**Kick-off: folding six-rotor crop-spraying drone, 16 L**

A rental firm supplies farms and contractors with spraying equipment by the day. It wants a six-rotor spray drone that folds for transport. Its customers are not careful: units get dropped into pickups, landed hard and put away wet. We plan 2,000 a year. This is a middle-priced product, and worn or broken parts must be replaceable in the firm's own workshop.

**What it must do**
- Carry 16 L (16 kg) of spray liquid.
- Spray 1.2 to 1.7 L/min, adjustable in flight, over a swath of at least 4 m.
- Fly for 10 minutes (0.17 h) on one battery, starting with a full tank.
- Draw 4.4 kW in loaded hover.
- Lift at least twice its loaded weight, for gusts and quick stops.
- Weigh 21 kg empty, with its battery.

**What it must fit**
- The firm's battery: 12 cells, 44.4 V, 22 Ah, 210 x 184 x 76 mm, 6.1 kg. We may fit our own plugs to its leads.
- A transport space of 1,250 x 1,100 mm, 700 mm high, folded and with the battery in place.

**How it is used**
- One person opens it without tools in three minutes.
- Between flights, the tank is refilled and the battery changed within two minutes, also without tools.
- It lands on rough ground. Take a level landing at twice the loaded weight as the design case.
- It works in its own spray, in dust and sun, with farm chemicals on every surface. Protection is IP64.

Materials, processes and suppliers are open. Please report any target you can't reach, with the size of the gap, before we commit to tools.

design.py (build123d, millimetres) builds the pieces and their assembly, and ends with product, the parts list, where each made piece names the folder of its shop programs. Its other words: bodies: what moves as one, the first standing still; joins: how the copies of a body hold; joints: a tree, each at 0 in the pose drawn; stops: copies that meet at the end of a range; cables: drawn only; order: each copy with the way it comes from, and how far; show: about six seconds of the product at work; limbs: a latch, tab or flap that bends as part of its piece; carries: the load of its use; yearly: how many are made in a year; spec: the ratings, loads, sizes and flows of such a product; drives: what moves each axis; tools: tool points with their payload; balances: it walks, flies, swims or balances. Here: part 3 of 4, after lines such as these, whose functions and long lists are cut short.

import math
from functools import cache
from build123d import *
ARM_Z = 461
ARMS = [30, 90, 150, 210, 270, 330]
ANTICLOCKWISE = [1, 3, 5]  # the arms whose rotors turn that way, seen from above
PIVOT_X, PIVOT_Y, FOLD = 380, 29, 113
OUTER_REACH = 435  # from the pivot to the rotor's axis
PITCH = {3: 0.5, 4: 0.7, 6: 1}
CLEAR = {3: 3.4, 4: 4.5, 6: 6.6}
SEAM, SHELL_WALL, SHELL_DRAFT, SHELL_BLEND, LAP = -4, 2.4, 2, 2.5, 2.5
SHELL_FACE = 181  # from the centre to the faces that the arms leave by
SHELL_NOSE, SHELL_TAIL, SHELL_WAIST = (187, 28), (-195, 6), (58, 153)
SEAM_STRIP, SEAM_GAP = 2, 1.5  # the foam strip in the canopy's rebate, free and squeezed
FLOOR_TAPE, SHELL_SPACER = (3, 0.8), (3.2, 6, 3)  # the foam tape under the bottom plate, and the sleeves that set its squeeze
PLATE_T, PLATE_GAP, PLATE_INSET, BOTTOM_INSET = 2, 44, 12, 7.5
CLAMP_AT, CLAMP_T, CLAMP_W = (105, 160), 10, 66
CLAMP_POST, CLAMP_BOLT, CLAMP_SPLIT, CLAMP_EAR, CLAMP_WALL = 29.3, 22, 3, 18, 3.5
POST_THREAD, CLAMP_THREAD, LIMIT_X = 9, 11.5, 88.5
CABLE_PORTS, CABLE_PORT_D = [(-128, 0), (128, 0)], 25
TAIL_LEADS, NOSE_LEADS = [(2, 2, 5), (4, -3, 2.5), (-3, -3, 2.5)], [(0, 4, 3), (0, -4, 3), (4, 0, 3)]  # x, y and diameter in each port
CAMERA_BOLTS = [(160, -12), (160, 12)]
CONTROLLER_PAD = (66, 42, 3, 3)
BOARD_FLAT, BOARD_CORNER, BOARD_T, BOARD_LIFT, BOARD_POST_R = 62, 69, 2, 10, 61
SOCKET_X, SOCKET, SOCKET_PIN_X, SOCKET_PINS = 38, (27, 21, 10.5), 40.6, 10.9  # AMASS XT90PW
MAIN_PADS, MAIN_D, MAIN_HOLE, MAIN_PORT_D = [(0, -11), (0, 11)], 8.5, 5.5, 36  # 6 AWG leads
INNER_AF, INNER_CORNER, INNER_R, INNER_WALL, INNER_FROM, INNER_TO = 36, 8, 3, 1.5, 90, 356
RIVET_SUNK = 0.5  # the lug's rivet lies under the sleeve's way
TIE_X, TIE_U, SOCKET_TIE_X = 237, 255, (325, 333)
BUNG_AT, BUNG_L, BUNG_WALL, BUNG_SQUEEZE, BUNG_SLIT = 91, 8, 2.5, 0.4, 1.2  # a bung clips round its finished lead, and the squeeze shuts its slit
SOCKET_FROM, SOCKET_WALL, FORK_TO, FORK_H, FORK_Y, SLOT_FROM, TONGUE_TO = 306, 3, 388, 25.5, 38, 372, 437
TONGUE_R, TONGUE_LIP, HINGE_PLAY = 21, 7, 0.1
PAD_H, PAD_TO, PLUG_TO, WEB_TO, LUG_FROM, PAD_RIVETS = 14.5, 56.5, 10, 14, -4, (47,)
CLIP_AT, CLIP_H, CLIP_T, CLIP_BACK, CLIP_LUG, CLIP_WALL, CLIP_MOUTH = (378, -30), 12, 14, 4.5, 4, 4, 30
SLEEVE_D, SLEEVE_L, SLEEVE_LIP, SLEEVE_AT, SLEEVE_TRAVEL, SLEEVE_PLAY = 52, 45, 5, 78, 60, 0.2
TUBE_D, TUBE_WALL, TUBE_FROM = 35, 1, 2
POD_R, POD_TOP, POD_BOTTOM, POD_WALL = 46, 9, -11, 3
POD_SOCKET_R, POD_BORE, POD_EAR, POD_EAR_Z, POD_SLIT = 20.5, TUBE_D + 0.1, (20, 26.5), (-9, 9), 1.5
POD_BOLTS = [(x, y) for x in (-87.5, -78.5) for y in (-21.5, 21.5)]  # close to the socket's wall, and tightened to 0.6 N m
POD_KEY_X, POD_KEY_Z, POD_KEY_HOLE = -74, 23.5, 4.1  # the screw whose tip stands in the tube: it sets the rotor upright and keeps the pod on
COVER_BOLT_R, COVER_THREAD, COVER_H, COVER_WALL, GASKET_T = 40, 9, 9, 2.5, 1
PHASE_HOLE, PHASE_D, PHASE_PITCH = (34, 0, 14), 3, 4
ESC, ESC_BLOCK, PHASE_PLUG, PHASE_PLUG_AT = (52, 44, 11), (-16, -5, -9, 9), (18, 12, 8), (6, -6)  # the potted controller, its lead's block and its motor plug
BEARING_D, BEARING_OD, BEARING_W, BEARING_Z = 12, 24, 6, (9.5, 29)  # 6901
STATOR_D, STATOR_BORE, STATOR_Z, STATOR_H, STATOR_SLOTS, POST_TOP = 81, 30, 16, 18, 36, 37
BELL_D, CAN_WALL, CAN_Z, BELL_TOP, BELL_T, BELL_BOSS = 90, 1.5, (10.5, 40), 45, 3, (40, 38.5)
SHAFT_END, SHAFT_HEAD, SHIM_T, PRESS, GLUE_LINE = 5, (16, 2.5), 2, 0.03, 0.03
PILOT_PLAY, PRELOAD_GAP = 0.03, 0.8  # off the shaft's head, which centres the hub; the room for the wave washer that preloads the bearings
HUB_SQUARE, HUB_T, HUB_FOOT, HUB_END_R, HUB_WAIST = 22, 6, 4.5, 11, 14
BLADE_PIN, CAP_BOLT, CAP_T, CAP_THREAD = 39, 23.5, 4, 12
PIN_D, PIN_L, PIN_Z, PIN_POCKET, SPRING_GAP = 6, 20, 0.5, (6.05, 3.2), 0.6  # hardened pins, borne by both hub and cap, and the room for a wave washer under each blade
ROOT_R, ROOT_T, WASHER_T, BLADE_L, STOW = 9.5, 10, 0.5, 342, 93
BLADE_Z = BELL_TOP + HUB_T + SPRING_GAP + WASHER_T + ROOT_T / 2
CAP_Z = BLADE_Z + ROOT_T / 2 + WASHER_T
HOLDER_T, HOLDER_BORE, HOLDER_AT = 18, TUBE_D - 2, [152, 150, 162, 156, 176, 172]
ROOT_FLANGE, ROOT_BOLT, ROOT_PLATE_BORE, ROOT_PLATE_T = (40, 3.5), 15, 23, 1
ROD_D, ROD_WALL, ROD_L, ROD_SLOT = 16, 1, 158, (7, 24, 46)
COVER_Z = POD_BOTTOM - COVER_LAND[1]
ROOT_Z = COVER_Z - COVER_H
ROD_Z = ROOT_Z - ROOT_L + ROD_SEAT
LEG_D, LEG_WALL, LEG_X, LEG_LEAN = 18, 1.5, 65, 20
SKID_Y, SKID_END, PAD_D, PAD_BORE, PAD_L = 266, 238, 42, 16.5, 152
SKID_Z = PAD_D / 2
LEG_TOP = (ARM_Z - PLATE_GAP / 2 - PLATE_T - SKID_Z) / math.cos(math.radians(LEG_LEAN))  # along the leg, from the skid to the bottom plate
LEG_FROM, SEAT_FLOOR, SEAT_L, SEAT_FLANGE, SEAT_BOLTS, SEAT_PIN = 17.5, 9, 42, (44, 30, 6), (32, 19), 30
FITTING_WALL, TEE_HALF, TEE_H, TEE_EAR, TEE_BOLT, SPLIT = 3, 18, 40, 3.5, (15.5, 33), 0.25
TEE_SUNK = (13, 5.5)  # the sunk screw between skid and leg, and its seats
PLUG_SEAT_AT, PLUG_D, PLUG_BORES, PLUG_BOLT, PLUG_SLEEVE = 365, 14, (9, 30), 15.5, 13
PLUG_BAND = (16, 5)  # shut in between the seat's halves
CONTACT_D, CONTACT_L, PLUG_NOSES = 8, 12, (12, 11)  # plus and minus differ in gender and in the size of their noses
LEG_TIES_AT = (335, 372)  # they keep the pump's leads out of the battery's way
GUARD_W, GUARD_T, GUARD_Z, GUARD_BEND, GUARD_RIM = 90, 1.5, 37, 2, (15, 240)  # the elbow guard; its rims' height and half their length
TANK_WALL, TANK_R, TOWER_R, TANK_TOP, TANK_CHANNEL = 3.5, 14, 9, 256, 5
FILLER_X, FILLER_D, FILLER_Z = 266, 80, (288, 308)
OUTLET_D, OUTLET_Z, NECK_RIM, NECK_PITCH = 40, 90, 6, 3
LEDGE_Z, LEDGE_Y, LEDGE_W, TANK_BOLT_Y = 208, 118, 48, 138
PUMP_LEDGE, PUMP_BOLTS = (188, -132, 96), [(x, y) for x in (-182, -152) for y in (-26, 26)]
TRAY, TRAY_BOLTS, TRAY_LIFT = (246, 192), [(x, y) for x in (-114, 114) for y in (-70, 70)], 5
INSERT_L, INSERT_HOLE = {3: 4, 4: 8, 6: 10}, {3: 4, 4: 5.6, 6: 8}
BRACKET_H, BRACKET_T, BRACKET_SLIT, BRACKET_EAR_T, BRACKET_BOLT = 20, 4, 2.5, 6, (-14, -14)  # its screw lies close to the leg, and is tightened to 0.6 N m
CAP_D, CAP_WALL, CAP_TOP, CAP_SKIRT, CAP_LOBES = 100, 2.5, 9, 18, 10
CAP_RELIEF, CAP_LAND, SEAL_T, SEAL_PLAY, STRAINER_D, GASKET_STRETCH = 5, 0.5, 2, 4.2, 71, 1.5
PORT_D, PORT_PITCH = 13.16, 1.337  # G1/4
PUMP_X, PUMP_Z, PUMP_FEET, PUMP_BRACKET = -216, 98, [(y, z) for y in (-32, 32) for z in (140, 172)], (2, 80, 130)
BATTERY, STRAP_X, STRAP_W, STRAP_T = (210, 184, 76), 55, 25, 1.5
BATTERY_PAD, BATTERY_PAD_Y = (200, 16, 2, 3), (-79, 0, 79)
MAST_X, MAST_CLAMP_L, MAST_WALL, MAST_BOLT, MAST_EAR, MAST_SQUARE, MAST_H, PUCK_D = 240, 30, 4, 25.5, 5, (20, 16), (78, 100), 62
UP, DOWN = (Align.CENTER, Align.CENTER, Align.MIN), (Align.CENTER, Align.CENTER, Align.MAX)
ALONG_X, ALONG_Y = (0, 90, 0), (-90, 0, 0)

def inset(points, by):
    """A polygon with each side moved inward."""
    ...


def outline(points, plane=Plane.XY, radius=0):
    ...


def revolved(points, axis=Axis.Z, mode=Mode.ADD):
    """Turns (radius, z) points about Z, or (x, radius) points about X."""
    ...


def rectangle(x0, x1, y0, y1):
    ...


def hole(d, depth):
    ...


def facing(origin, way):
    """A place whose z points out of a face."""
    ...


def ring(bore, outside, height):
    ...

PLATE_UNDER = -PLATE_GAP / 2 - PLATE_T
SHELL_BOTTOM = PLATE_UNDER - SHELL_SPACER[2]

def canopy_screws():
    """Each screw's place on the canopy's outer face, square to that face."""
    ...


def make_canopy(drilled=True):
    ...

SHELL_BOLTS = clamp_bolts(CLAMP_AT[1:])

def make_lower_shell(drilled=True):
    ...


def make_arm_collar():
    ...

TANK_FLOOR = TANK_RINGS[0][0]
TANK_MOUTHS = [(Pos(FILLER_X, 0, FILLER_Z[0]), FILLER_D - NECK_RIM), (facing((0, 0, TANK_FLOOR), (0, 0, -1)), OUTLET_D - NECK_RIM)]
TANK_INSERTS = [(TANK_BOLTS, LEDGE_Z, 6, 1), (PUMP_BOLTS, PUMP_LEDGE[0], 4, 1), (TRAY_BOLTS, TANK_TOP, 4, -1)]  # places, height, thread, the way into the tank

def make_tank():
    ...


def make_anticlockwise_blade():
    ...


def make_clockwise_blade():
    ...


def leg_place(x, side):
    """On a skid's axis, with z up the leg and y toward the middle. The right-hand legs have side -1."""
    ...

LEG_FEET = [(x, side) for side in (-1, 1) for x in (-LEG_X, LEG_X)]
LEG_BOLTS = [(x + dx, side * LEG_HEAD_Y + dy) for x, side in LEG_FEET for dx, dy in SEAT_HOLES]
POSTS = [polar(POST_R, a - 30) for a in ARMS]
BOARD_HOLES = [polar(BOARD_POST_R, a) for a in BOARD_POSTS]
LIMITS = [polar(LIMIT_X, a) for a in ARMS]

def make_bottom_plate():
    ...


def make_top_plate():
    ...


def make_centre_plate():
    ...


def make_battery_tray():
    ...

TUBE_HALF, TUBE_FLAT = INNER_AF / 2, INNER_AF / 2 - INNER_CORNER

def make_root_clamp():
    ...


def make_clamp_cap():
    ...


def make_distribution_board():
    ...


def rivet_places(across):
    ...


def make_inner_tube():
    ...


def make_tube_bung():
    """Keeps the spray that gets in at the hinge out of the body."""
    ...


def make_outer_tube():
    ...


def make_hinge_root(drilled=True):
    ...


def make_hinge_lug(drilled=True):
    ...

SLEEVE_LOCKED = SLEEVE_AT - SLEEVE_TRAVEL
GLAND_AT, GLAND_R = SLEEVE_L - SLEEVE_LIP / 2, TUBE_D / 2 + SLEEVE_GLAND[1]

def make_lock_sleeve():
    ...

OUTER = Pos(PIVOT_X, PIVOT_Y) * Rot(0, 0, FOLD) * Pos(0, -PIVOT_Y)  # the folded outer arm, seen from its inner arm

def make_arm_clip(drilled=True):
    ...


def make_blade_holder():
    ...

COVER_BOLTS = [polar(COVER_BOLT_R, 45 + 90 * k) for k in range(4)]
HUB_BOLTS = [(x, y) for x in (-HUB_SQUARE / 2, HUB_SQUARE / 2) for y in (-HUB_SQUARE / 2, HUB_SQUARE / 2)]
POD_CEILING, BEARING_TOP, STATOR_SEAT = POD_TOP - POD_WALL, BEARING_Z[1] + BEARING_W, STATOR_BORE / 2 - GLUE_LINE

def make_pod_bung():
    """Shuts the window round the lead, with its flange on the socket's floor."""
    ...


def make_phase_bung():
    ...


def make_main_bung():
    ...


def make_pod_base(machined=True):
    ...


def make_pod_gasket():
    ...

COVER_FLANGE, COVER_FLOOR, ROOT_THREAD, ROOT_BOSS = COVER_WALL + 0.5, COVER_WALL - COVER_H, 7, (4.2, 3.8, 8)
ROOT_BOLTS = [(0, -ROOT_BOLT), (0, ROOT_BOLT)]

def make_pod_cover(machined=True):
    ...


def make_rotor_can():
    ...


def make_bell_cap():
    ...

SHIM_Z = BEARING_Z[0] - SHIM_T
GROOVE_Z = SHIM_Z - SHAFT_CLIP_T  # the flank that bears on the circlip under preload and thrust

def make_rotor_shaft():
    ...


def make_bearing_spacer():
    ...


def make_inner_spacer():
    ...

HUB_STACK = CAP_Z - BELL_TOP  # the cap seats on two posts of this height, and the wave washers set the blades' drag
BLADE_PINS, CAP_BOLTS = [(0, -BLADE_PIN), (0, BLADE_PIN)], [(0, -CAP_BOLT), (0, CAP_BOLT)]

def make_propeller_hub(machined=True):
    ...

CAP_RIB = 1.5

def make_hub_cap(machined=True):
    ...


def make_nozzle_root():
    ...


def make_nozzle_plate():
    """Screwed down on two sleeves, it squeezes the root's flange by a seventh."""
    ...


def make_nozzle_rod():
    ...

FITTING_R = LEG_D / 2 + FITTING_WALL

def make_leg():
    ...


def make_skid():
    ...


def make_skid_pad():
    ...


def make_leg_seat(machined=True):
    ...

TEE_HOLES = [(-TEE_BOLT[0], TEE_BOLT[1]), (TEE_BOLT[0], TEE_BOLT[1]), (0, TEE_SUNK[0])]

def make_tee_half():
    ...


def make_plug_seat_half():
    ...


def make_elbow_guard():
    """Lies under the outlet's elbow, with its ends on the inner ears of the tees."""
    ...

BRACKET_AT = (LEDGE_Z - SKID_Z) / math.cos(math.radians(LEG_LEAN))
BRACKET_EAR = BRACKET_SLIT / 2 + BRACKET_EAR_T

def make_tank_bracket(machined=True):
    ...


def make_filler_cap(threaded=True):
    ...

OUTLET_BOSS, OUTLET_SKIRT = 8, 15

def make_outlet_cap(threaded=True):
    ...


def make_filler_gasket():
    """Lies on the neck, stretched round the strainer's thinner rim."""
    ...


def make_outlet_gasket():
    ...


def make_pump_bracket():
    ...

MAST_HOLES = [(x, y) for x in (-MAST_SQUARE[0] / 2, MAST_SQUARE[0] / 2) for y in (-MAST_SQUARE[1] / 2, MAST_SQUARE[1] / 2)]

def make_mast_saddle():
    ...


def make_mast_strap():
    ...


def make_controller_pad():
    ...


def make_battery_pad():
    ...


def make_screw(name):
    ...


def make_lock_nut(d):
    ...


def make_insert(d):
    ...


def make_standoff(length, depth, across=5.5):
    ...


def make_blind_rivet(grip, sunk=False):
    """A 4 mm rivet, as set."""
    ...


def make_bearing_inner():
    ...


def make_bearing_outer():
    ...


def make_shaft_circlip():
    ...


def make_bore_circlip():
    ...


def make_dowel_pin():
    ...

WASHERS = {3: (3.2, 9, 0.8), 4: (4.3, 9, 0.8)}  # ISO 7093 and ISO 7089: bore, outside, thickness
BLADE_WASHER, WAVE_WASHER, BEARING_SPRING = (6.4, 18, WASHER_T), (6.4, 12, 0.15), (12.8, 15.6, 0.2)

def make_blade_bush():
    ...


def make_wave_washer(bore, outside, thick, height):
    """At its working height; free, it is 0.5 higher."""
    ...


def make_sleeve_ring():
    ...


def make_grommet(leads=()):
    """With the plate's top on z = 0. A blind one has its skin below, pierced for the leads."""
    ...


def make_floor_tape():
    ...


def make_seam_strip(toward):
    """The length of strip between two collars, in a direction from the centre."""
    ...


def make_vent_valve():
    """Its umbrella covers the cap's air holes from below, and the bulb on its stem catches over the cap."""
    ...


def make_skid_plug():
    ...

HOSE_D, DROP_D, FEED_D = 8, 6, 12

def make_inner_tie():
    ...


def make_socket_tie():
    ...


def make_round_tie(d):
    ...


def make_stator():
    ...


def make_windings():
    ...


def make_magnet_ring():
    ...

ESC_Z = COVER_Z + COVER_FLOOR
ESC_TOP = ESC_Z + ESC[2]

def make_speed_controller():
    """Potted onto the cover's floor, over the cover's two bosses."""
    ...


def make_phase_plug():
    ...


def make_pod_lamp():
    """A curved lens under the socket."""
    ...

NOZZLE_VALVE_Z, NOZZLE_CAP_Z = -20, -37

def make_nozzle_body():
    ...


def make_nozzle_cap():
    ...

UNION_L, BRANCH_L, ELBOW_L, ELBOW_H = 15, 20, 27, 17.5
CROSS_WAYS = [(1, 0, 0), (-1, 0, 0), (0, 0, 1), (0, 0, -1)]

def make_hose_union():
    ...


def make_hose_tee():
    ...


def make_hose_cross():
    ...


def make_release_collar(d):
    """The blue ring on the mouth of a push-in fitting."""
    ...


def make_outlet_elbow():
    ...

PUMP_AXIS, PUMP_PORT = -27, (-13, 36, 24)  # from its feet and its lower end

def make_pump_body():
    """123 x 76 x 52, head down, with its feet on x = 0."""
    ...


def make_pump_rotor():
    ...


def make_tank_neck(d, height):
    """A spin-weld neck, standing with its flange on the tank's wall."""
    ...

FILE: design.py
def make_strainer():
    r = FILLER_D / 2
    with BuildPart() as strainer:
        revolved([(STRAINER_D / 2, 0), (STRAINER_D / 2, 1), (r - 7.5, 1), (r - 12, -59), (0, -59), (0, -60), (r - 11, -60), (r - 6.5, 0)])
    return strainer.part


def case(length, width, height, radius=3):
    with BuildPart() as box:
        extrude(outline(rectangle(-length / 2, length / 2, -width / 2, width / 2), radius=radius), height)
        fillet(box.faces().sort_by(Axis.Z)[-1].edges(), radius / 2)
    return box.part


def make_battery():
    with BuildPart() as pack:
        with BuildSketch(Plane.YZ):
            RectangleRounded(*BATTERY[1:], 6, align=(Align.CENTER, Align.MIN))
        extrude(amount=BATTERY[0] / 2, both=True)
    return pack.part


def make_battery_strap():
    _, width, height = BATTERY
    with BuildPart() as strap:
        with BuildSketch(Plane.YZ) as loop:
            Polygon(*rectangle(-width / 2, width / 2, -PLATE_T - BATTERY_PAD[2], height), align=None)
            fillet(loop.vertices().group_by(Axis.Y)[-1], 6)
            inside = loop.sketch_local
            offset(amount=STRAP_T)
            add(inside, mode=Mode.SUBTRACT)
        extrude(amount=STRAP_W / 2, both=True)
    return strap.part


def make_arm_socket():
    length, width, height = SOCKET
    with BuildPart() as socket:
        extrude(outline(rectangle(-width / 2, width / 2, 0, height), Plane.YZ, 1.5), length)
        extrude(outline(rectangle(-width / 2 + 1, width / 2 - 1, 1, height - 1), Plane.YZ.offset(length), 1), -10, mode=Mode.SUBTRACT)
    return socket.part


ARM_PLUG_L = 14


def make_arm_plug():
    _, width, height = SOCKET
    with BuildPart() as plug:
        extrude(outline(rectangle(-width / 2, width / 2, 0, height), Plane.YZ, 1.5), ARM_PLUG_L)
        extrude(outline(inset(rectangle(-width / 2, width / 2, 0, height), 1 - PRESS / 2), Plane.YZ, 1), -10)
    return plug.part


SOCKET_L, SOCKET_FACE, MAIN_PLUG_L = 40, 16, 30


def main_connector(nose, pin, length):
    """With its mating face on z = 0: a pin sunk in a shroud, or a contact sunk in an insulating nose."""
    r, tight, play = CONTACT_D / 2, (CONTACT_D + PRESS) / 2, 0.05
    face = ([(nose / 2 + 0.3, 0), (nose / 2, -0.3), (nose / 2, -CONTACT_L), (tight, -CONTACT_L), (tight, -3), (r - 1, -2), (0, -2)] if pin else
            [(nose / 2 - play, 0), (nose / 2 - play, CONTACT_L - 1), (nose / 2 - play - 0.5, CONTACT_L - 0.5), (r, CONTACT_L - 0.5), (r, 1), (0, 1)])
    with BuildPart() as half:
        revolved([(0, -length), (MAIN_D / 2 + 1, -length), (PLUG_D / 2, 8 - length), (PLUG_D / 2, 0), *face])
    return half.part


def make_main_socket(pole):
    """Pole 0 is plus, which has its pin on the aircraft's side; minus has it on the battery's."""
    with BuildPart() as socket:
        add(main_connector(PLUG_NOSES[pole], pole == 0, SOCKET_L))
        with Locations((0, 0, -SOCKET_FACE)):
            Cylinder(PLUG_BAND[0] / 2, PLUG_BAND[1])
    return socket.part


def make_battery_plug(pole):
    return main_connector(PLUG_NOSES[pole], pole == 1, MAIN_PLUG_L)


MAST_FOOT_T = 2.5


def make_mast(height):
    with BuildPart() as mast:
        extrude(outline(rectangle(-14, 14, -12, 12), radius=4), MAST_FOOT_T)
        revolved([(0, MAST_FOOT_T), (7, MAST_FOOT_T), (7.5, 20), (4, 31), (2, 31), (2, height - 14), (4.5, height - 14), (4.5, height - 2), (16, height - 2), (16, height), (0, height)])
        with Locations(*[(x, y, MAST_FOOT_T) for x, y in MAST_HOLES]):
            hole(CLEAR[3], MAST_FOOT_T)
    return mast.part


def make_antenna():
    r = PUCK_D / 2
    with BuildPart() as puck:
        with BuildSketch(Plane.XZ):
            with BuildLine():
                Polyline((21.5, 14), (21.5, 13), (20.7, 13), (20.7, 14), (0, 14.5), (0, 0), (r - 7, 0))
                ThreePointArc((r - 7, 0), (r, 6), (r - 5, 12.5))
                Line((r - 5, 12.5), (21.5, 14))
            make_face()
        revolve(axis=Axis.Z)
        with Locations((r - 3, 0, 6)):
            Cylinder(4.5, 7, rotation=ALONG_X, align=UP)
    return puck.part


def make_camera():
    """Hangs by a foot under the nose."""
    nose = SHELL_NOSE[0] + 1
    with BuildPart() as camera:
        extrude(outline(rectangle(CAMERA_BOLTS[0][0] - 7, nose + 2, -20, 20), radius=3), -3)
        extrude(outline([(nose, -3), (nose, 40), (nose + 12, 38), (nose + 16, 6), (nose + 24, 2), (nose + 24, -18), (nose + 4, -18)], Plane.XZ, 2), 27, both=True)
        with Locations((nose + 24, -18, -8), (nose + 24, 0, -8), (nose + 24, 18, -8)):
            Cylinder(6.5, 5, rotation=ALONG_X)  # a lens between two lamps
        with Locations(*CAMERA_BOLTS):
            hole(CLEAR[3], 3)
    return camera.part


def make_status_lamp():
    tail = SHELL_TAIL[0] - 0.5
    with BuildPart() as lamp:
        extrude(outline([(tail + 22, 0), (tail + 22, -3), (tail - 6, -3), (tail - 8, 18), (tail, 18), (tail, 0)], Plane.XZ), 14, both=True)
    return lamp.part


# ---------------------------------------------------------------- where everything stands

BODY, OVER = Pos(0, 0, ARM_Z), Rot(180, 0, 0)
SIX = range(6)
INNERS = [BODY * Rot(0, 0, a) for a in ARMS]
OUTERS = [place * OUTER for place in INNERS]
PODS = [place * Pos(OUTER_REACH, 0, 0) for place in OUTERS]
HUBS = [place * Pos(0, 0, BELL_TOP) for place in PODS]
NOZZLES = [place * Pos(0, 0, ROD_Z - ROD_L) for place in PODS]
UNIONS = [place * Pos(OUTER_REACH - 72, 0, -38) * Rot(0, 14, 0) for place in OUTERS]
BLADES = [[place * Pos(0, s * BLADE_PIN, BLADE_Z) * Rot(0, 0, s * (90 + STOW)) for s in (-1, 1)] for place in PODS]
CLAMPS = [place * Pos(x, 0, 0) for place in INNERS for x in CLAMP_AT]
CLIPS = [place * Pos(*CLIP_AT) * Rot(0, 0, FOLD - 150) * Rot(90, 0, 0) for place in INNERS]
SIDE_ARMS = [1, 4]
MASTS = [INNERS[k] * Pos(MAST_X, 0, 0) for k in SIDE_ARMS]
MAST_FEET = [place * Pos(0, 0, TUBE_HALF + MAST_WALL) for place in MASTS]
ANTENNAS = [Pos((place * Pos(0, 0, h)).position) for place, h in zip(MAST_FEET, MAST_H)]
LEGS = [leg_place(x, side) for x, side in LEG_FEET]
SEATS = [place * Pos(0, 0, LEG_TOP) for place in LEGS]
TEES = [place * Rot(90, 0, 0) for place in LEGS]
BRACKETS = [place * Pos(0, 0, BRACKET_AT) for place in LEGS]
SKIDS = [Pos(0, side * SKID_Y, SKID_Z) * Rot(side * LEG_LEAN, 0, 0) for side in (-1, 1)]
SKID_ENDS = [place * Rot(0, 90 * s, 0) * Pos(0, 0, SKID_END) for place in SKIDS for s in (-1, 1)]
PLUG_SEAT = LEGS[0] * Location(Plane((0, 0, PLUG_SEAT_AT), x_dir=(0, 0, 1), z_dir=(1, 0, 0)))
MAIN_PLUGS = [PLUG_SEAT * Pos(s * PLUG_BORES[0], PLUG_BORES[1], -SOCKET_FACE) * OVER for s in (1, -1)]
LEG_TIES = [LEGS[2] * Location(Plane((0, 0, z), x_dir=(0, 0, 1), z_dir=(-1, 0, 0))) for z in LEG_TIES_AT]
CORNER_ARMS = [k for k in SIX if k not in SIDE_ARMS]
PHASE_Z = ESC_TOP + PHASE_PLUG[2] / 2
PLATE_OVER = PLATE_GAP / 2 + PLATE_T
BOARD_Z = BOARD_LIFT - PLATE_GAP / 2
SOCKETS = [place * Pos(SOCKET_X, 0, BOARD_Z + BOARD_T) for place in INNERS]
CONTROLLER, MODULE, RECEIVER = (72, 46, 18), (50, 30, 14), (40, 24, 10)
MODULE_Y, RECEIVER_AT = 46, BODY * Rot(0, 0, 120) * Pos(108, 0, PLATE_OVER)
TRAY_Z = TANK_TOP + TRAY_LIFT + PLATE_T
BATTERY_Z = TRAY_Z + BATTERY_PAD[2]
FILLER = Pos(FILLER_X, 0, FILLER_Z[1])
FILLER_NECK, OUTLET_NECK, SQUEEZE = FILLER_Z[1] - FILLER_Z[0], TANK_FLOOR - OUTLET_Z, 0.3
OUTLET = Pos(0, 0, OUTLET_Z - SEAL_T + SQUEEZE) * OVER
ELBOW = OUTLET * Pos(0, 0, OUTLET_BOSS) * Rot(0, 0, 130)
PUMP = Pos(PUMP_X, 0, PUMP_Z)
PUMP_PORTS = [PUMP * facing((PUMP_PORT[0], s * PUMP_PORT[1], PUMP_PORT[2]), (0, s, 0)) for s in (-1, 1)]
HOSE_TEE = Pos(-230, 84, 240)
CROSSES = [Pos(-92, side * 188, 310) * Rot(0, 45, 0) for side in (-1, 1)]

# Every screw that has no lock nut goes in with medium-strength thread locker.
SCREWS = {
    "Clamp foot screw": "ISO7380 M3x10", "Shell screw": "ISO7380 M3x12", "Top plate screw": "ISO7380 M3x10", "Clamp screw": "ISO4762 M3x25", "Retaining screw": "ISO4762 M3x6",
    "Limit screw": "ISO7380 M3x8", "Post screw": "ISO7380 M3x8", "Centre plate screw": "ISO7380 M3x10", "Board screw": "ISO7380 M3x6", "Canopy screw": "ISO7380 M3x6",
    "Camera screw": "ISO7380 M3x14", "Seat screw": "ISO7380 M4x8", "Leg bolt": "ISO4762 M3x30", "Tee screw": "ISO4762 M3x16", "Tee bolt": "ISO4762 M3x16",
    "Bracket screw": "ISO4762 M3x20", "Plug seat screw": "ISO4762 M3x12", "Tank screw": "ISO7380 M6x12", "Tray screw": "ISO7380 M4x14", "Pump bracket screw": "ISO7380 M4x8",
    "Pump screw": "ISO7380 M3x6", "Pivot bolt": "ISO4762 M4x60", "Clip bolt": "ISO4762 M4x40", "Pod screw": "ISO4762 M3x16", "Pod key screw": "ISO7380 M4x8", "Cover screw": "ISO7380 M3x10",
    "Nozzle screw": "ISO7380 M3x10", "Hub screw": "ISO4762 M3x10", "Cap bolt": "ISO4762 M4x16", "Mast clamp screw": "ISO4762 M3x10", "Mast screw": "ISO4762 M3x6"}


def screws(name, places):
    return [place * make_screw(SCREWS[name]) for place in places]


def at(points, z, place=BODY, turn=Location()):
    return [place * Pos(x, y, z) * turn for x, y in points]


def each(places, points, z, turn=Location()):
    return [spot for place in places for spot in at(points, z, place, turn)]


def tank_inserts(d):
    return [Pos(x, y, z) * (OVER if way > 0 else Location()) for places, z, size, way in TANK_INSERTS if size == d for x, y in places]


CLAMP_ENDS, CLAMP_EARS = [(0, -CLAMP_POST), (0, CLAMP_POST)], [(0, -CLAMP_BOLT), (0, CLAMP_BOLT)]
LEG_BOLT_AT = Pos(0, 0, -SEAT_PIN) * Rot(90, 0, 0)
BRACKET_BOLT_AT = Pos(0, *BRACKET_BOLT) * Rot(0, 90, 0)
STRIP_Z, ROOT_PLATE_Z = SEAM + LAP + SEAM_GAP, ROOT_Z - SHELL_SPACER[2] - ROOT_PLATE_T
SIDE_STRIPS = [BODY * Rot(0, 0, a) * place for a in (0, 180) for place in (Pos(0, 0, STRIP_Z - SEAM_STRIP), Pos(0, 0, STRIP_Z) * OVER)]
PIVOT_FACES, CLIP_FACES = [Pos(PIVOT_X, PIVOT_Y) * turn * Pos(0, 0, FORK_H) for turn in (Location(), OVER)], [Pos(*CLIP_AT) * turn * Pos(0, 0, CLIP_H + CLIP_LUG) for turn in (OVER, Location())]
ON_WASHER = Pos(0, 0, WASHERS[4][2])
SEAT_SIDE, EAR_SIDE = FITTING_R - 0.05, BRACKET_EAR + 0.05
UNION_MOUTHS = [place * facing(Vector(way) * UNION_L, way) for place in UNIONS for way in CROSS_WAYS[:2]]

if __name__ == "__main__":
    root_clamp, clamp_cap, collar, inner_tube, hinge_root, clip = make_root_clamp(), make_clamp_cap(), make_arm_collar(), make_inner_tube(), make_hinge_root(), make_arm_clip()
    outer_tube, lug, sleeve, sleeve_ring, holder = make_outer_tube(), make_hinge_lug(), make_lock_sleeve(), make_sleeve_ring(), make_blade_holder()
    rivet, sunk_rivet, inner_tie, outer_tie = make_blind_rivet(SOCKET_WALL + INNER_WALL), make_blind_rivet(TONGUE_R - RIVET_SUNK - TUBE_D / 2 + TUBE_WALL + 0.2, True), make_inner_tie(), make_round_tie(TUBE_D)
    pod_base, pod_gasket, pod_cover, controller = make_pod_base(), make_pod_gasket(), make_pod_cover(), make_speed_controller()
    inner_ring, outer_ring, spacer, bore_clip, shaft_clip, shim = make_bearing_inner(), make_bearing_outer(), make_bearing_spacer(), make_bore_circlip(), make_shaft_circlip(), ring(BEARING_D + 0.1, 15.8, SHIM_T)
    stator, windings, magnets, can, bell, shaft = make_stator(), make_windings(), make_magnet_ring(), make_rotor_can(), make_bell_cap(), make_rotor_shaft()
    hub, hub_cap, washer, left_blade, right_blade = make_propeller_hub(), make_hub_cap(), ring(*BLADE_WASHER), make_anticlockwise_blade(), make_clockwise_blade()
    nozzle_root, rod, nozzle, nozzle_cap, union, cross = make_nozzle_root(), make_nozzle_rod(), make_nozzle_body(), make_nozzle_cap(), make_hose_union(), make_hose_cross()
    leg, seat, tee, skid, pad, skid_plug, bracket, plug_seat = make_leg(), make_leg_seat(), make_tee_half(), make_skid(), make_skid_pad(), make_skid_plug(), make_tank_bracket(), make_plug_seat_half()
    post, board_post, socket, plug, grommet = make_standoff(PLATE_GAP, 10), make_standoff(BOARD_LIFT, BOARD_LIFT / 2), make_arm_socket(), make_arm_plug(), make_grommet()
    strap, tray_spacer, leg_tie, socket_tie = make_battery_strap(), ring(4.2, 8, TRAY_LIFT), make_round_tie(LEG_D), make_socket_tie()
    inner_spacer, bearing_spring, phase_plug, pod_lamp, bush = make_inner_spacer(), make_wave_washer(*BEARING_SPRING, PRELOAD_GAP), make_phase_plug(), make_pod_lamp(), make_blade_bush()
    saddle, mast_strap, antenna, union_collar, feed_collar = make_mast_saddle(), make_mast_strap(), make_antenna(), make_release_collar(HOSE_D), make_release_collar(FEED_D)
    tube_bung, pod_bung, phase_bung, side_strip, nozzle_plate = make_tube_bung(), make_pod_bung(), make_phase_bung(), make_seam_strip(60), make_nozzle_plate()
    nut3, nut4, washer3, washer4, sleeve3, wave_washer, pin = make_lock_nut(3), make_lock_nut(4), ring(*WASHERS[3]), ring(*WASHERS[4]), ring(*SHELL_SPACER), make_wave_washer(*WAVE_WASHER, SPRING_GAP), make_dowel_pin()
    assembly = Compound(children=[
        BODY * Pos(0, 0, PLATE_UNDER) * make_bottom_plate(),  # Bottom plate-1
        BODY * Pos(0, 0, PLATE_GAP / 2) * make_top_plate(),  # Top plate-1
        BODY * Pos(0, 0, PLATE_GAP / 2) * make_centre_plate(),  # Centre plate-1
        BODY * make_lower_shell(),  # Lower shell-1
        BODY * make_canopy(),  # Canopy-1
        BODY * Pos(0, 0, STRIP_Z - SEAM_STRIP) * make_seam_strip(0),  # Nose strip-1
        BODY * Pos(0, 0, STRIP_Z - SEAM_STRIP) * make_seam_strip(180),  # Tail strip-1
        *[place * side_strip for place in SIDE_STRIPS],  # Side strip
        BODY * Pos(0, 0, PLATE_UNDER - FLOOR_TAPE[1]) * make_floor_tape(),  # Floor tape-1
        *[place * sleeve3 for place in at([*SHELL_BOLTS, *CAMERA_BOLTS], SHELL_BOTTOM)],  # Shell spacer
        *[place * washer3 for place in at(SHELL_BOLTS, SHELL_BOTTOM, turn=OVER)],  # Shell washer
        *[BODY * place * Pos(0, 0, -SHELL_WALL - 0.1) * make_insert(3) for place in canopy_screws()],  # Shell insert
        *screws("Canopy screw", [BODY * place for place in canopy_screws()]),  # Canopy screw
        *[place * root_clamp for place in CLAMPS],  # Root clamp
        *[place * clamp_cap for place in CLAMPS],  # Clamp cap
        *screws("Clamp foot screw", each(CLAMPS[::2], CLAMP_ENDS, PLATE_UNDER, OVER)),  # Clamp foot screw
        *screws("Shell screw", each(CLAMPS[1::2], CLAMP_ENDS, SHELL_BOTTOM - WASHERS[3][2], OVER)),  # Shell screw
        *screws("Top plate screw", each(CLAMPS, CLAMP_ENDS, PLATE_OVER)),  # Top plate screw
        *screws("Clamp screw", each(CLAMPS, CLAMP_EARS, CLAMP_EAR)),  # Clamp screw
        *screws("Retaining screw", each(CLAMPS[::2], [(0, 0)], TUBE_HALF + CLAMP_WALL)),  # Retaining screw
        *screws("Limit screw", at(LIMITS, PLATE_UNDER, turn=OVER)),  # Limit screw
        *[place * nut3 for place in each(INNERS, [(LIMIT_X, 0)], -PLATE_GAP / 2)],  # Limit nut
        *[place * post for place in at(POSTS, -PLATE_GAP / 2)],  # Spacer post

        *screws("Post screw", at(POSTS, PLATE_UNDER, turn=OVER)),  # Post screw
        *screws("Centre plate screw", at(POSTS, PLATE_OVER)),  # Centre plate screw
        *[place * grommet for place in at(CABLE_PORTS, PLATE_OVER)],  # Grommet
        BODY * Pos(*CABLE_PORTS[0], -PLATE_GAP / 2) * make_grommet(TAIL_LEADS),  # Tail grommet-1
        BODY * Pos(*CABLE_PORTS[1], -PLATE_GAP / 2) * make_grommet(NOSE_LEADS),  # Nose grommet-1
        BODY * Pos(0, 0, PLATE_UNDER) * OVER * make_main_bung(),  # Main bung-1
        *[place * board_post for place in at(BOARD_HOLES, -PLATE_GAP / 2)],  # Board post
        *screws("Board screw", at(BOARD_HOLES, PLATE_UNDER, turn=OVER) + at(BOARD_HOLES, BOARD_Z + BOARD_T)),  # Board screw
        BODY * Pos(0, 0, BOARD_Z) * make_distribution_board(),  # Distribution board-1
        *[place * socket for place in SOCKETS],  # Arm socket
        *[place * Pos(SOCKET[0], 0, 0) * plug for place in SOCKETS],  # Arm plug
        BODY * Pos(0, 0, PLATE_OVER) * make_controller_pad(),  # Controller pad-1
        BODY * Pos(0, 0, PLATE_OVER + CONTROLLER_PAD[2]) * case(*CONTROLLER),  # Flight controller-1
        BODY * Pos(0, -MODULE_Y, PLATE_OVER) * case(*MODULE),  # Power module-1
        BODY * Pos(0, MODULE_Y, PLATE_OVER) * case(*MODULE),  # Bus hub-1
        RECEIVER_AT * case(*RECEIVER),  # Receiver-1
        BODY * Pos(0, 0, SHELL_BOTTOM) * make_camera(),  # Camera-1
        *screws("Camera screw", at(CAMERA_BOLTS, SHELL_BOTTOM - 3, turn=OVER)),  # Camera screw
        *[place * nut3 for place in at(CAMERA_BOLTS, -PLATE_GAP / 2)],  # Camera nut
        BODY * Pos(0, 0, SHELL_BOTTOM) * make_status_lamp(),  # Status lamp-1
        *[place * inner_tube for place in INNERS],  # Inner tube
        *[place * Pos(BUNG_AT, 0, 0) * tube_bung for place in INNERS],  # Tube bung
        *[place * Pos(SHELL_FACE, 0, 0) * collar for place in INNERS],  # Arm collar
        *[place * hinge_root for place in INNERS],  # Hinge root
        *[place * spot * rivet for place in INNERS for spot in rivet_places(INNER_AF + 2 * SOCKET_WALL)],  # Hinge rivet
        *[place * face * washer4 for place in INNERS for face in PIVOT_FACES],  # Pivot washer
        *screws("Pivot bolt", [place * PIVOT_FACES[0] * ON_WASHER for place in INNERS]),  # Pivot bolt
        *[place * PIVOT_FACES[1] * ON_WASHER * nut4 for place in INNERS],  # Pivot nut
        *[place * clip for place in CLIPS],  # Arm clip
        *[place * face * washer4 for place in INNERS for face in CLIP_FACES],  # Clip washer
        *screws("Clip bolt", [place * CLIP_FACES[0] * ON_WASHER for place in INNERS]),  # Clip bolt
        *[place * CLIP_FACES[1] * ON_WASHER * nut4 for place in INNERS],  # Clip nut
        *[INNERS[k] * Pos(TIE_X, 0, 0) * inner_tie for k in CORNER_ARMS],  # Inner tie
        *[INNERS[k] * Pos(x, 0, 0) * socket_tie for k in SIDE_ARMS for x in SOCKET_TIE_X],  # Socket tie
        *[place * outer_tube for place in OUTERS],  # Outer tube
        *[place * lug for place in OUTERS],  # Hinge lug
        *[place * facing((u, TONGUE_R - RIVET_SUNK, 0), (0, 1, 0)) * sunk_rivet for place in OUTERS for u in PAD_RIVETS],  # Lug rivet
        *[place * Pos(SLEEVE_AT, 0, 0) * sleeve for place in OUTERS],  # Lock sleeve
        *[place * Pos(SLEEVE_AT + GLAND_AT, 0, 0) * Rot(*ALONG_X) * sleeve_ring for place in OUTERS],  # Sleeve ring
        *[place * Pos(TIE_U, 0, 0) * outer_tie for place in OUTERS],  # Outer tie
        *[place * Location(Plane.YZ.offset(u - HOLDER_T / 2)) * holder for place, u in zip(OUTERS, HOLDER_AT)],  # Blade holder
        *[place * pod_base for place in PODS],  # Pod base
        *[place * pod_bung for place in PODS],  # Pod bung
        *[place * phase_bung for place in each(PODS, [PHASE_HOLE[:2]], POD_TOP)],  # Phase bung
        *screws("Pod screw", each(PODS, POD_BOLTS, POD_EAR_Z[1])),  # Pod screw
        *screws("Pod key screw", each(PODS, [(POD_KEY_X, 0)], POD_KEY_Z)),  # Pod key screw
        *[place * pod_lamp for place in PODS],  # Pod lamp
        *[place * Pos(0, 0, z) * outer_ring for place in PODS for z in BEARING_Z],  # Bearing outer ring
        *[place * Pos(0, 0, z) * inner_ring for place in PODS for z in BEARING_Z],  # Bearing inner ring
        *[place * Pos(0, 0, BEARING_Z[0] + BEARING_W) * spacer for place in PODS],  # Bearing spacer
        *[place * Pos(0, 0, BEARING_Z[0] + BEARING_W) * inner_spacer for place in PODS],  # Inner spacer
        *[place * Pos(0, 0, BEARING_TOP) * bearing_spring for place in PODS],  # Bearing spring
        *[place * Pos(0, 0, BEARING_Z[0] - 1.2) * bore_clip for place in PODS],  # Bore circlip
        *[place * Pos(0, 0, STATOR_Z) * stator for place in PODS],  # Stator
        *[place * Pos(0, 0, STATOR_Z) * windings for place in PODS],  # Windings
        *[place * Pos(0, 0, STATOR_Z - 1) * magnets for place in PODS],  # Magnet ring
        *[place * can for place in PODS],  # Rotor can
        *[place * bell for place in PODS],  # Bell cap
        *[place * shaft for place in PODS],  # Rotor shaft
        *[place * Pos(0, 0, SHIM_Z) * shim for place in PODS],  # Rotor shim
        *[place * Pos(0, 0, GROOVE_Z) * shaft_clip for place in PODS],  # Shaft circlip
        *[place * Pos(0, 0, ESC_Z) * controller for place in PODS],  # Speed controller
        *[place * phase_plug for place in each(PODS, [PHASE_PLUG_AT], PHASE_Z)],  # Phase plug
        *[place * Pos(0, 0, POD_BOTTOM - GASKET_T) * pod_gasket for place in PODS],  # Pod gasket
        *[place * Pos(0, 0, COVER_Z) * pod_cover for place in PODS],  # Pod cover
        *screws("Cover screw", each(PODS, COVER_BOLTS, COVER_Z - COVER_FLANGE, OVER)),  # Cover screw
        *[place * hub for place in HUBS],  # Propeller hub
        *screws("Hub screw", each(HUBS, HUB_BOLTS, HUB_FOOT)),  # Hub screw
        *[place * pin for place in each(HUBS, BLADE_PINS, PIN_Z)],  # Blade pin
        *[place * wave_washer for place in each(HUBS, BLADE_PINS, HUB_T)],  # Wave washer
        *[place * washer for hub_place in HUBS for z in (HUB_T + SPRING_GAP, HUB_STACK - WASHER_T) for place in at(BLADE_PINS, z, hub_place)],  # Blade washer
        *[place * left_blade for k in ANTICLOCKWISE for place in BLADES[k]],  # Anticlockwise blade
        *[place * right_blade for k in SIX if k not in ANTICLOCKWISE for place in BLADES[k]],  # Clockwise blade
        *[place * bush for pair in BLADES for place in pair],  # Blade bush
        *[place * Pos(0, 0, CAP_Z) * hub_cap for place in PODS],  # Hub cap
        *screws("Cap bolt", each(PODS, CAP_BOLTS, CAP_Z + CAP_T + CAP_RIB)),  # Cap bolt
        *[place * Pos(0, 0, ROOT_Z) * nozzle_root for place in PODS],  # Nozzle root
        *[place * sleeve3 for place in each(PODS, ROOT_BOLTS, ROOT_Z, OVER)],  # Nozzle spacer
        *[place * Pos(0, 0, ROOT_PLATE_Z) * nozzle_plate for place in PODS],  # Nozzle plate
        *screws("Nozzle screw", each(PODS, ROOT_BOLTS, ROOT_PLATE_Z, OVER)),  # Nozzle screw
        *[place * Pos(0, 0, ROD_Z) * rod for place in PODS],  # Nozzle rod
        *[place * Rot(0, 0, -35) * nozzle for place in NOZZLES],  # Nozzle body
        *[place * Pos(0, 0, NOZZLE_CAP_Z) * nozzle_cap for place in NOZZLES],  # Nozzle cap
        *[place * union for place in UNIONS],  # Hose union
        *[place * union_collar for place in UNION_MOUTHS],  # Union collar
        *[place * saddle for place in MASTS],  # Mast saddle
        *[place * OVER * mast_strap for place in MASTS],  # Mast strap
        *screws("Mast clamp screw", each(MASTS, [(0, -MAST_BOLT), (0, MAST_BOLT)], MAST_EAR)),  # Mast clamp screw
        MAST_FEET[0] * make_mast(MAST_H[0]),  # Left mast-1
        MAST_FEET[1] * make_mast(MAST_H[1]),  # Right mast-1
        *screws("Mast screw", each(MAST_FEET, MAST_HOLES, MAST_FOOT_T)),  # Mast screw
        *[place * antenna for place in ANTENNAS],  # Antenna
        *[place * seat for place in SEATS],  # Leg seat
        *screws("Seat screw", at(LEG_BOLTS, -PLATE_GAP / 2)),  # Seat screw
        *[place * leg for place in LEGS],  # Leg
        *screws("Leg bolt", [place * LEG_BOLT_AT * Pos(0, 0, SEAT_SIDE) for place in SEATS]),  # Leg bolt
        *[place * LEG_BOLT_AT * OVER * Pos(0, 0, SEAT_SIDE) * nut3 for place in SEATS],  # Leg nut
        *[place * Rot(0, a, 0) * tee for place in TEES for a in (0, 180)],  # Tee half
        *screws("Tee screw", each(TEES, TEE_HOLES[:2], TEE_EAR)),  # Tee screw
        *screws("Tee bolt", each(TEES, TEE_HOLES[2:], TEE_SUNK[1])),  # Tee bolt
        *[spot * Pos(0, 0, GUARD_T * (abs(spot.position.X) < LEG_X - 1)) * nut3 for place in TEES for spot in at(TEE_HOLES[:2], -TEE_EAR, place, OVER) + at(TEE_HOLES[2:], -TEE_SUNK[1], place, OVER)],  # Tee nut
        *[place * skid for place in SKIDS],  # Skid
        *[place * Pos(0, 0, -PAD_L) * pad for place in SKID_ENDS],  # Skid pad
        *[place * skid_plug for place in SKID_ENDS],  # Skid plug
        Location() * make_elbow_guard(),  # Elbow guard-1
        *[PLUG_SEAT * Rot(0, a, 0) * plug_seat for a in (0, 180)],  # Plug seat half
        *screws("Plug seat screw", at([(0, -PLUG_BOLT), (0, PLUG_BOLT)], TEE_EAR, PLUG_SEAT)),  # Plug seat screw
        *[place * nut3 for place in at([(0, -PLUG_BOLT), (0, PLUG_BOLT)], -TEE_EAR, PLUG_SEAT, OVER)],  # Plug seat nut
        MAIN_PLUGS[0] * make_main_socket(0),  # Plus socket-1
        MAIN_PLUGS[1] * make_main_socket(1),  # Minus socket-1
        MAIN_PLUGS[0] * OVER * make_battery_plug(0),  # Plus plug-1
        MAIN_PLUGS[1] * OVER * make_battery_plug(1),  # Minus plug-1
        *[place * leg_tie for place in LEG_TIES],  # Leg tie
        *[place * bracket for place in BRACKETS],  # Tank bracket
        *screws("Bracket screw", [place * BRACKET_BOLT_AT * Pos(0, 0, EAR_SIDE) for place in BRACKETS]),  # Bracket screw
        *[place * BRACKET_BOLT_AT * OVER * Pos(0, 0, EAR_SIDE) * nut3 for place in BRACKETS],  # Bracket nut
        Location() * make_tank(),  # Tank-1
        *[place * make_insert(6) for place in tank_inserts(6)],  # Tank insert
        *[place * make_insert(4) for place in tank_inserts(4)],  # Small tank insert
        *screws("Tank screw", [Pos(x, side * TANK_BOLT_Y, LEDGE_Z - BRACKET_T) * OVER for x, side in LEG_FEET]),  # Tank screw
        TANK_MOUTHS[0][0] * make_tank_neck(FILLER_D, FILLER_NECK),  # Filler neck-1
        TANK_MOUTHS[1][0] * make_tank_neck(OUTLET_D, OUTLET_NECK),  # Outlet neck-1
        FILLER * Pos(0, 0, -SQUEEZE) * make_filler_gasket(),  # Filler gasket-1
        FILLER * make_strainer(),  # Strainer-1
        FILLER * Pos(0, 0, SEAL_T - SQUEEZE) * make_filler_cap(),  # Filler cap-1
        FILLER * Pos(0, 0, SEAL_T - SQUEEZE) * make_vent_valve(),  # Vent valve-1
        OUTLET * Pos(0, 0, -SEAL_T) * make_outlet_gasket(),  # Outlet gasket-1
        OUTLET * make_outlet_cap(),  # Outlet cap-1
        ELBOW * make_outlet_elbow(),  # Outlet elbow-1
        Location() * make_pump_bracket(),  # Pump bracket-1
        *screws("Pump bracket screw", at(PUMP_BOLTS, PUMP_LEDGE[0] - PUMP_BRACKET[0], Location(), OVER)),  # Pump bracket screw
        PUMP * make_pump_body(),  # Pump-1
        PUMP * Pos(PUMP_AXIS, 0, 0) * make_pump_rotor(),  # Pump rotor-1
        *screws("Pump screw", [facing((PUMP_X + PUMP_BRACKET[0], y, z), (1, 0, 0)) for y, z in PUMP_FEET]),  # Pump screw
        PUMP_PORTS[0] * feed_collar,  # Pump collar-1
        ELBOW * facing((ELBOW_L, 0, ELBOW_H), (1, 0, 0)) * feed_collar,  # Elbow collar-1
        HOSE_TEE * make_hose_tee(),  # Hose tee-1
        *[place * cross for place in CROSSES],  # Hose cross
        *[place * tray_spacer for place in at(TRAY_BOLTS, TANK_TOP, Location())],  # Tray spacer
        Pos(0, 0, TRAY_Z - PLATE_T) * make_battery_tray(),  # Battery tray-1
        *screws("Tray screw", at(TRAY_BOLTS, TRAY_Z, Location())),  # Tray screw
        *[Pos(0, y, TRAY_Z) * make_battery_pad() for y in BATTERY_PAD_Y],  # Battery pad
        Pos(0, 0, BATTERY_Z) * make_battery(),  # Battery-1
        *[Pos(x, 0, BATTERY_Z) * strap for x in (-STRAP_X, STRAP_X)],  # Battery strap
    ])


# ---------------------------------------------------------------- product

def made(name, material, finish, **more):
    return {name: {"folder": name.lower().replace(" ", "_"), "material": material, "finish": finish, **more}}


def bought(name, sold_as, material=None, finish=None, grams=None, **more):
    return {name: {"bought": sold_as, **({"material": material, "finish": finish, "grams": grams} if material else {}), **more}}


def thread(male, d, pitch, start, end):
    return {"male": male, "d": d, "pitch": pitch, "from": list(start), "to": list(end)}


NYLON, CAST, ALLOY, BLACK, SATIN = "PA6-GF30", "aluminium A380", "aluminium 6061-T6", "black plastic", "#26282b plastic"
CARBON = "aluminium 7075-T6"
MOTOR, PUMP_UNIT = "frameless outrunner motor 8118, 100 KV, 36 slots, 42 poles, 52 V 2500 W", "diaphragm pump on a brushless motor with driver, 48 V 150 W, 5 L/min, 3.5 bar, IP67"
NOZZLE_UNIT = "flat-fan spray nozzle 110-0075 with anti-drip valve, strainer and clamp"
UNION_UNIT, ELBOW_UNIT = "push-in reducing union, 8 to 6 mm hose", "push-in elbow G1/4 with its O-ring, 12 mm hose, 10 bar"
SHORT_SPACER = "aluminium round spacer M3 x 3, plain, outside 6"
BEARING_UNIT, MAIN_RATING = "ball bearing 6901-2RS, 12 x 24 x 6, stainless, sealed on both sides", "8 mm contact, 200 A, 400 A for 30 s"
STRIP, BLIND_GROMMET = "self-adhesive EPDM foam sealing strip 1.2 x 2", "rubber grommet, blind, for a 25 mm hole, 25 x 19, 2 mm panel"

PIECES = {
    **made("Bottom plate", CARBON, "black anodised"), **made("Top plate", CARBON, "black anodised"), **made("Centre plate", CARBON, "black anodised"), **made("Battery tray", CARBON, "black anodised"),
    **made("Canopy", "ABS", "#e0201a paint"), **made("Lower shell", "ABS", "#e0201a paint"), **made("Arm collar", "rubber EPDM", "black rubber"),
    **made("Root clamp", ALLOY, "black anodised"), **made("Clamp cap", ALLOY, "black anodised"),
    **made("Distribution board", "FR4", "black plastic"), **made("Controller pad", "foam", "grey foam"), **made("Battery pad", "silicone", "black rubber"),
    **made("Inner tube", ALLOY, "black anodised"), **made("Outer tube", CARBON, "black anodised"),
    **made("Hinge root", NYLON, SATIN), **made("Hinge lug", NYLON, SATIN), **made("Arm clip", "PA6", BLACK),
    **made("Lock sleeve", ALLOY, "black anodised"), **made("Blade holder", "foam", "black foam"),
    **made("Pod base", CAST, "black paint"), **made("Pod gasket", "rubber EPDM", "black rubber"), **made("Pod cover", CAST, "black paint"),
    **made("Bearing spacer", ALLOY, "aluminium"), **made("Inner spacer", ALLOY, "aluminium"), **made("Rotor can", "mild steel S235", "black paint"), **made("Bell cap", ALLOY, "black anodised"),
    **made("Rotor shaft", "stainless steel 303", "stainless steel"), **made("Propeller hub", CAST, "black paint"), **made("Hub cap", CAST, "black paint"),
    **made("Anticlockwise blade", NYLON, "#33373c plastic"), **made("Clockwise blade", NYLON, "#33373c plastic"),
    **made("Tube bung", "rubber EPDM", "black rubber"), **made("Pod bung", "rubber EPDM", "black rubber"), **made("Phase bung", "rubber EPDM", "black rubber"), **made("Main bung", "rubber EPDM", "black rubber"),
    **made("Nozzle root", "silicone", "black rubber"), **made("Nozzle plate", "stainless steel 304", "stainless steel"), **made("Nozzle rod", CARBON, "black anodised"),
    **made("Mast saddle", ALLOY, "black anodised"), **made("Mast strap", ALLOY, "black anodised"),
    **made("Leg seat", CAST, "black paint"), **made("Leg", CARBON, "black anodised"), **made("Tee half", NYLON, BLACK), **made("Skid", CARBON, "black anodised"),
    **made("Skid pad", "foam", "black foam"), **made("Plug seat half", NYLON, BLACK), **made("Tank bracket", CAST, "black paint"),
    **made("Tank", "HDPE", "white plastic"),
    **bought("Filler neck", "spin-weld tank neck, thread 80 x 3", "HDPE", "white plastic", 29, threads=[thread(True, FILLER_D, NECK_PITCH, (0, 0, FILLER_NECK), (0, 0, 2))]),
    **bought("Outlet neck", "spin-weld tank neck, thread 40 x 3", "HDPE", "white plastic", 12, threads=[thread(True, OUTLET_D, NECK_PITCH, (0, 0, OUTLET_NECK), (0, 0, 2))]),
    **made("Filler cap", "PP", BLACK, threads=[thread(False, FILLER_D, NECK_PITCH, (0, 0, -CAP_SKIRT), (0, 0, -CAP_RELIEF))]),
    **made("Outlet cap", "PP", "white plastic", threads=[thread(False, OUTLET_D, NECK_PITCH, (0, 0, -OUTLET_SKIRT), (0, 0, -CAP_RELIEF)), thread(False, PORT_D, PORT_PITCH, (0, 0, OUTLET_BOSS), (0, 0, 0))]),
    **made("Filler gasket", "silicone", "white rubber"), **made("Outlet gasket", "silicone", "white rubber"), **made("Pump bracket", "aluminium 5052-H32", "black anodised"), **made("Elbow guard", "aluminium 5052-H32", "black anodised"),
    **{name: {"bought": size, "finish": "stainless steel"} for name, size in SCREWS.items()},
    **{name: {"bought": "ISO10511 M3", "finish": "stainless steel"} for name in ("Limit nut", "Camera nut", "Leg nut", "Tee nut", "Plug seat nut", "Bracket nut")},
    **{name: {"bought": "ISO10511 M4", "finish": "stainless steel"} for name in ("Pivot nut", "Clip nut")},
    **bought("Shell insert", "INSERT M3x4"),
    **bought("Tank insert", "heat-set insert M6 x 10, knurled, for an 8 mm hole", "brass", "brass", 2.3, threads=[thread(False, 6, PITCH[6], (0, 0, 0), (0, 0, -INSERT_L[6]))]),
    **bought("Small tank insert", "heat-set insert M4 x 8, knurled, for a 5.6 mm hole", "brass", "brass", 1, threads=[thread(False, 4, PITCH[4], (0, 0, 0), (0, 0, -INSERT_L[4]))]),
    **bought("Bearing outer ring", BEARING_UNIT, "stainless steel", "stainless steel", 7), **bought("Bearing inner ring", BEARING_UNIT, "stainless steel", "stainless steel", 4),
    **bought("Bearing spring", "wave spring washer 15.6 x 12.8 x 0.2, 20 N", "spring steel", "bright steel", 0.1, flexible=True),
    **bought("Blade pin", "hardened dowel pin 6 m6 x 20, stainless, ISO 8734", "stainless steel", "stainless steel", 4.3),
    **bought("Blade bush", "wrapped plain bush 6 x 8 x 10, stainless back, PTFE lined", "stainless steel", "stainless steel", 1.6),
    **bought("Hinge rivet", "blind rivet 4 x 8, dome, aluminium, grip 3 to 5", "aluminium", "aluminium", 0.7, set=True),
    **bought("Lug rivet", "blind rivet 4 x 8, countersunk, aluminium, grip 3 to 5", "aluminium", "black anodised", 0.7, set=True),
    **bought("Bore circlip", "bore circlip DIN 472 24 x 1.2, groove 25.2 x 1.3", "spring steel", "blackened spring steel", 1.4, flexible=True),
    **bought("Shaft circlip", "shaft circlip DIN 471 12 x 1, groove 11.5 x 1.1", "spring steel", "blackened spring steel", 0.5, flexible=True),
    **bought("Rotor shim", "shim ring 12 x 16 x 2", "stainless steel", "stainless steel", 1.3), **bought("Blade washer", "plastic washer M6, 6.4 x 18 x 0.5, thin, nylon", "pa66", BLACK, 0.13),
    **{name: {"bought": "ISO7089 M4", "finish": "stainless steel"} for name in ("Pivot washer", "Clip washer")},
    **bought("Wave washer", "wave spring washer 6.4 x 12 x 0.15, for 6 mm shaft, 25 N", "spring steel", "bright steel", 0.1, flexible=True), **bought("Sleeve ring", "ORING 35x1.5"),
    **bought("Shell washer", "large or penny washer ISO7093 M3, 9 x 0.8, zinc steel", "mild steel", "zinc steel", 0.35),
    **bought("Shell spacer", SHORT_SPACER, "aluminium", "aluminium", 0.16), **bought("Nozzle spacer", SHORT_SPACER, "aluminium", "aluminium", 0.16),
    **bought("Spacer post", "hexagon standoff M3 x 44, female-female, aluminium", "aluminium", "aluminium", 2.8, threads=[thread(False, 3, 0.5, (0, 0, z), (0, 0, z + s * 10)) for z, s in ((0, 1), (PLATE_GAP, -1))]),
    **bought("Board post", "hexagon standoff M3 x 10, female-female, 5.5 across flats, brass", "brass", "brass", 1.76, threads=[thread(False, 3, 0.5, (0, 0, z), (0, 0, BOARD_LIFT / 2)) for z in (0, BOARD_LIFT)]),
    **bought("Tray spacer", "aluminium round spacer M4 x 5, plain, outside 8", "aluminium", "aluminium", 0.5),
    **bought("Grommet", "rubber grommet for a 25 mm hole, 25 x 19, 2 mm panel", "rubber", "black rubber", 3, flexible=True),
    **bought("Tail grommet", BLIND_GROMMET, "rubber", "black rubber", 3.3, flexible=True), **bought("Nose grommet", BLIND_GROMMET, "rubber", "black rubber", 3.3, flexible=True),
    **bought("Nose strip", STRIP, "foam", "black foam", 0.1), **bought("Tail strip", STRIP, "foam", "black foam", 0.1), **bought("Side strip", STRIP, "foam", "black foam", 0.1),
    **bought("Floor tape", "self-adhesive EPDM foam sealing strip 3 x 0.8", "foam", "black foam", 0.4), **bought("Vent valve", "umbrella check valve 24 mm, silicone, opens at 3 mbar", "silicone", "black rubber", 0.6),
    **{name: bought(name, "cable tie 3.6 x 200, nylon, 180 N", "pa66", BLACK, 1, flexible=True)[name] for name in ("Inner tie", "Socket tie", "Outer tie", "Leg tie")},
    **bought("Skid plug", "ribbed tube end plug for tube dia. 18 x 1.5", "LDPE", BLACK, 1, flexible=True),
    **bought("Stator", MOTOR, "laminated silicon steel", "steel", 230), **bought("Windings", MOTOR, "copper", "copper", 110), **bought("Magnet ring", MOTOR, "neodymium magnets", "nickel", 85),
    **bought("Speed controller", "potted field-oriented speed controller, 52 V 80 A", "epoxy", BLACK, 75),
    **bought("Phase plug", "keyed three-pole motor plug, 3.5 mm contacts, 40 A, 80 A for 30 s", "nylon", "yellow plastic", 4), **bought("Pod lamp", "potted LED navigation lamp with lens, 5 V 0.5 W", "PC", "clear", 3),
    **bought("Arm socket", "XT90PW board socket, 90 A", "nylon", "yellow plastic", 8), **bought("Arm plug", "XT90 cable plug, 90 A", "nylon", "yellow plastic", 8),
    **bought("Plus socket", f"single-pole battery connector, shrouded pin, {MAIN_RATING}, red", "nylon", "red plastic", 16),
    **bought("Minus socket", f"single-pole battery connector, insulated socket, {MAIN_RATING}, black", "nylon", BLACK, 16),
    **bought("Plus plug", f"single-pole battery connector, insulated anti-spark socket, {MAIN_RATING}, red", "nylon", "red plastic", 15),
    **bought("Minus plug", f"single-pole battery connector, shrouded pin, {MAIN_RATING}, black", "nylon", BLACK, 15),
    **bought("Flight controller", "agricultural flight controller with inertial sensors and barometer, 5 V 3 W", "aluminium", "dark grey paint", 87),
    **bought("Power module", "power module with fuse, 12 to 60 V in, 5 V 3 A and 12 V 2 A out", "aluminium", "black anodised", 41),
    **bought("Bus hub", "CAN bus hub, 12 V", "ABS", BLACK, 28), **bought("Receiver", "2.4 GHz radio receiver, 5 V 1 W", "ABS", BLACK, 14),
    **bought("Camera", "pilot's camera with video sender and two lamps, 12 V 3 W", "ABS", SATIN, 55), **bought("Status lamp", "status LED module, 5 V 1 W", "PC", BLACK, 12),
    **bought("Antenna", "GNSS receiver and compass puck, 5 V 0.5 W", "ABS", "white plastic", 40),
    **bought("Left mast", "folding GNSS mast, 78 mm", "aluminium", "black anodised", 20), **bought("Right mast", "folding GNSS mast, 100 mm", "aluminium", "black anodised", 22),
    **bought("Battery", "lithium polymer battery 12S 44.4 V 22 Ah 25C with protection board and thermistor", "lithium polymer", "light grey plastic", 6100),
    **bought("Battery strap", "hook-and-loop battery strap 25 x 600", "fabric", "black fabric", 14, flexible=True),
    # The pump's four threads are brass inserts in its feet
    **bought("Pump", PUMP_UNIT, "PA6-GF30", BLACK, 300, threads=[thread(False, 3, 0.5, (0, y, z - PUMP_Z), (-5, y, z - PUMP_Z)) for y, z in PUMP_FEET]), **bought("Pump rotor", PUMP_UNIT, "steel", "steel", 88),
    **bought("Nozzle body", NOZZLE_UNIT, "acetal", BLACK, 24), **bought("Nozzle cap", NOZZLE_UNIT, "acetal", "#10a070 plastic", 8),
    **bought("Hose union", UNION_UNIT, "pbt", BLACK, 5), **bought("Union collar", UNION_UNIT, "acetal", "blue plastic", 0.4),
    **bought("Hose tee", "push-in tee, 8 mm hose", "pbt", BLACK, 10), **bought("Hose cross", "push-in cross, 8 mm hose", "pbt", BLACK, 14),
    **bought("Outlet elbow", ELBOW_UNIT, "pbt", BLACK, 26, threads=[thread(True, PORT_D, PORT_PITCH, (0, 0, 0), (0, 0, -7))]),
    **bought("Elbow collar", ELBOW_UNIT, "acetal", "blue plastic", 0.8), **bought("Pump collar", PUMP_UNIT, "acetal", "blue plastic", 0.8),
    **bought("Strainer", "tank filler strainer basket 71 mm, 50 mesh", "PP", "white plastic", 17),
}


def of(name, k, each=1):
    """The copies of a piece that belong to the k-th arm or leg."""
    return [f"{name}-{k * each + i + 1}" for i in range(each)]


def one(name, k=0):
    return f"{name}-{k + 1}"


def every(name, count):
    return of(name, 0, count)


def blades(k):
    return of("Anticlockwise blade" if k in ANTICLOCKWISE else "Clockwise blade", k // 2, 2)


def point(place, x=0, y=0, z=0):
    return [round(v, 3) for v in (place * Pos(x, y, z)).position]


def way(place, x=0, y=0, z=0):
    return [round(v, 5) for v in ((place * Pos(x, y, z)).position - place.position).normalized()]


def holder_way(k):
    """A holder is drawn off the blades' tips and lifted over the locked sleeve."""
    return way(OUTERS[k], SLEEVE_LOCKED + SLEEVE_L + HOLDER_T / 2 - HOLDER_AT[k], 0, 28)


ARM_PIECES = {"Outer tube": 1, "Hinge lug": 1, "Lug rivet": len(PAD_RIVETS), "Outer tie": 1, "Pod base": 1, "Pod screw": 4, "Bearing outer ring": 2, "Bearing spacer": 1, "Bore circlip": 1,
              "Stator": 1, "Windings": 1, "Speed controller": 1, "Pod gasket": 1, "Pod cover": 1, "Cover screw": 4, "Pod key screw": 1, "Pod lamp": 1, "Phase plug": 1, "Nozzle root": 1, "Nozzle screw": 2, "Nozzle rod": 1,
              "Pod bung": 1, "Phase bung": 1, "Nozzle spacer": 2, "Nozzle plate": 1, "Nozzle body": 1, "Nozzle cap": 1, "Hose union": 1, "Union collar": 2}
ROTOR_PIECES = {"Rotor shaft": 1, "Bearing inner ring": 2, "Magnet ring": 1, "Rotor can": 1, "Bell cap": 1, "Rotor shim": 1, "Shaft circlip": 1, "Propeller hub": 1, "Hub screw": 4, "Blade washer": 4,
                "Inner spacer": 1, "Bearing spring": 1, "Blade pin": 2, "Wave washer": 2, "Hub cap": 1, "Cap bolt": 2}
OPEN = {f"fold {k + 1}": -FOLD for k in SIX}
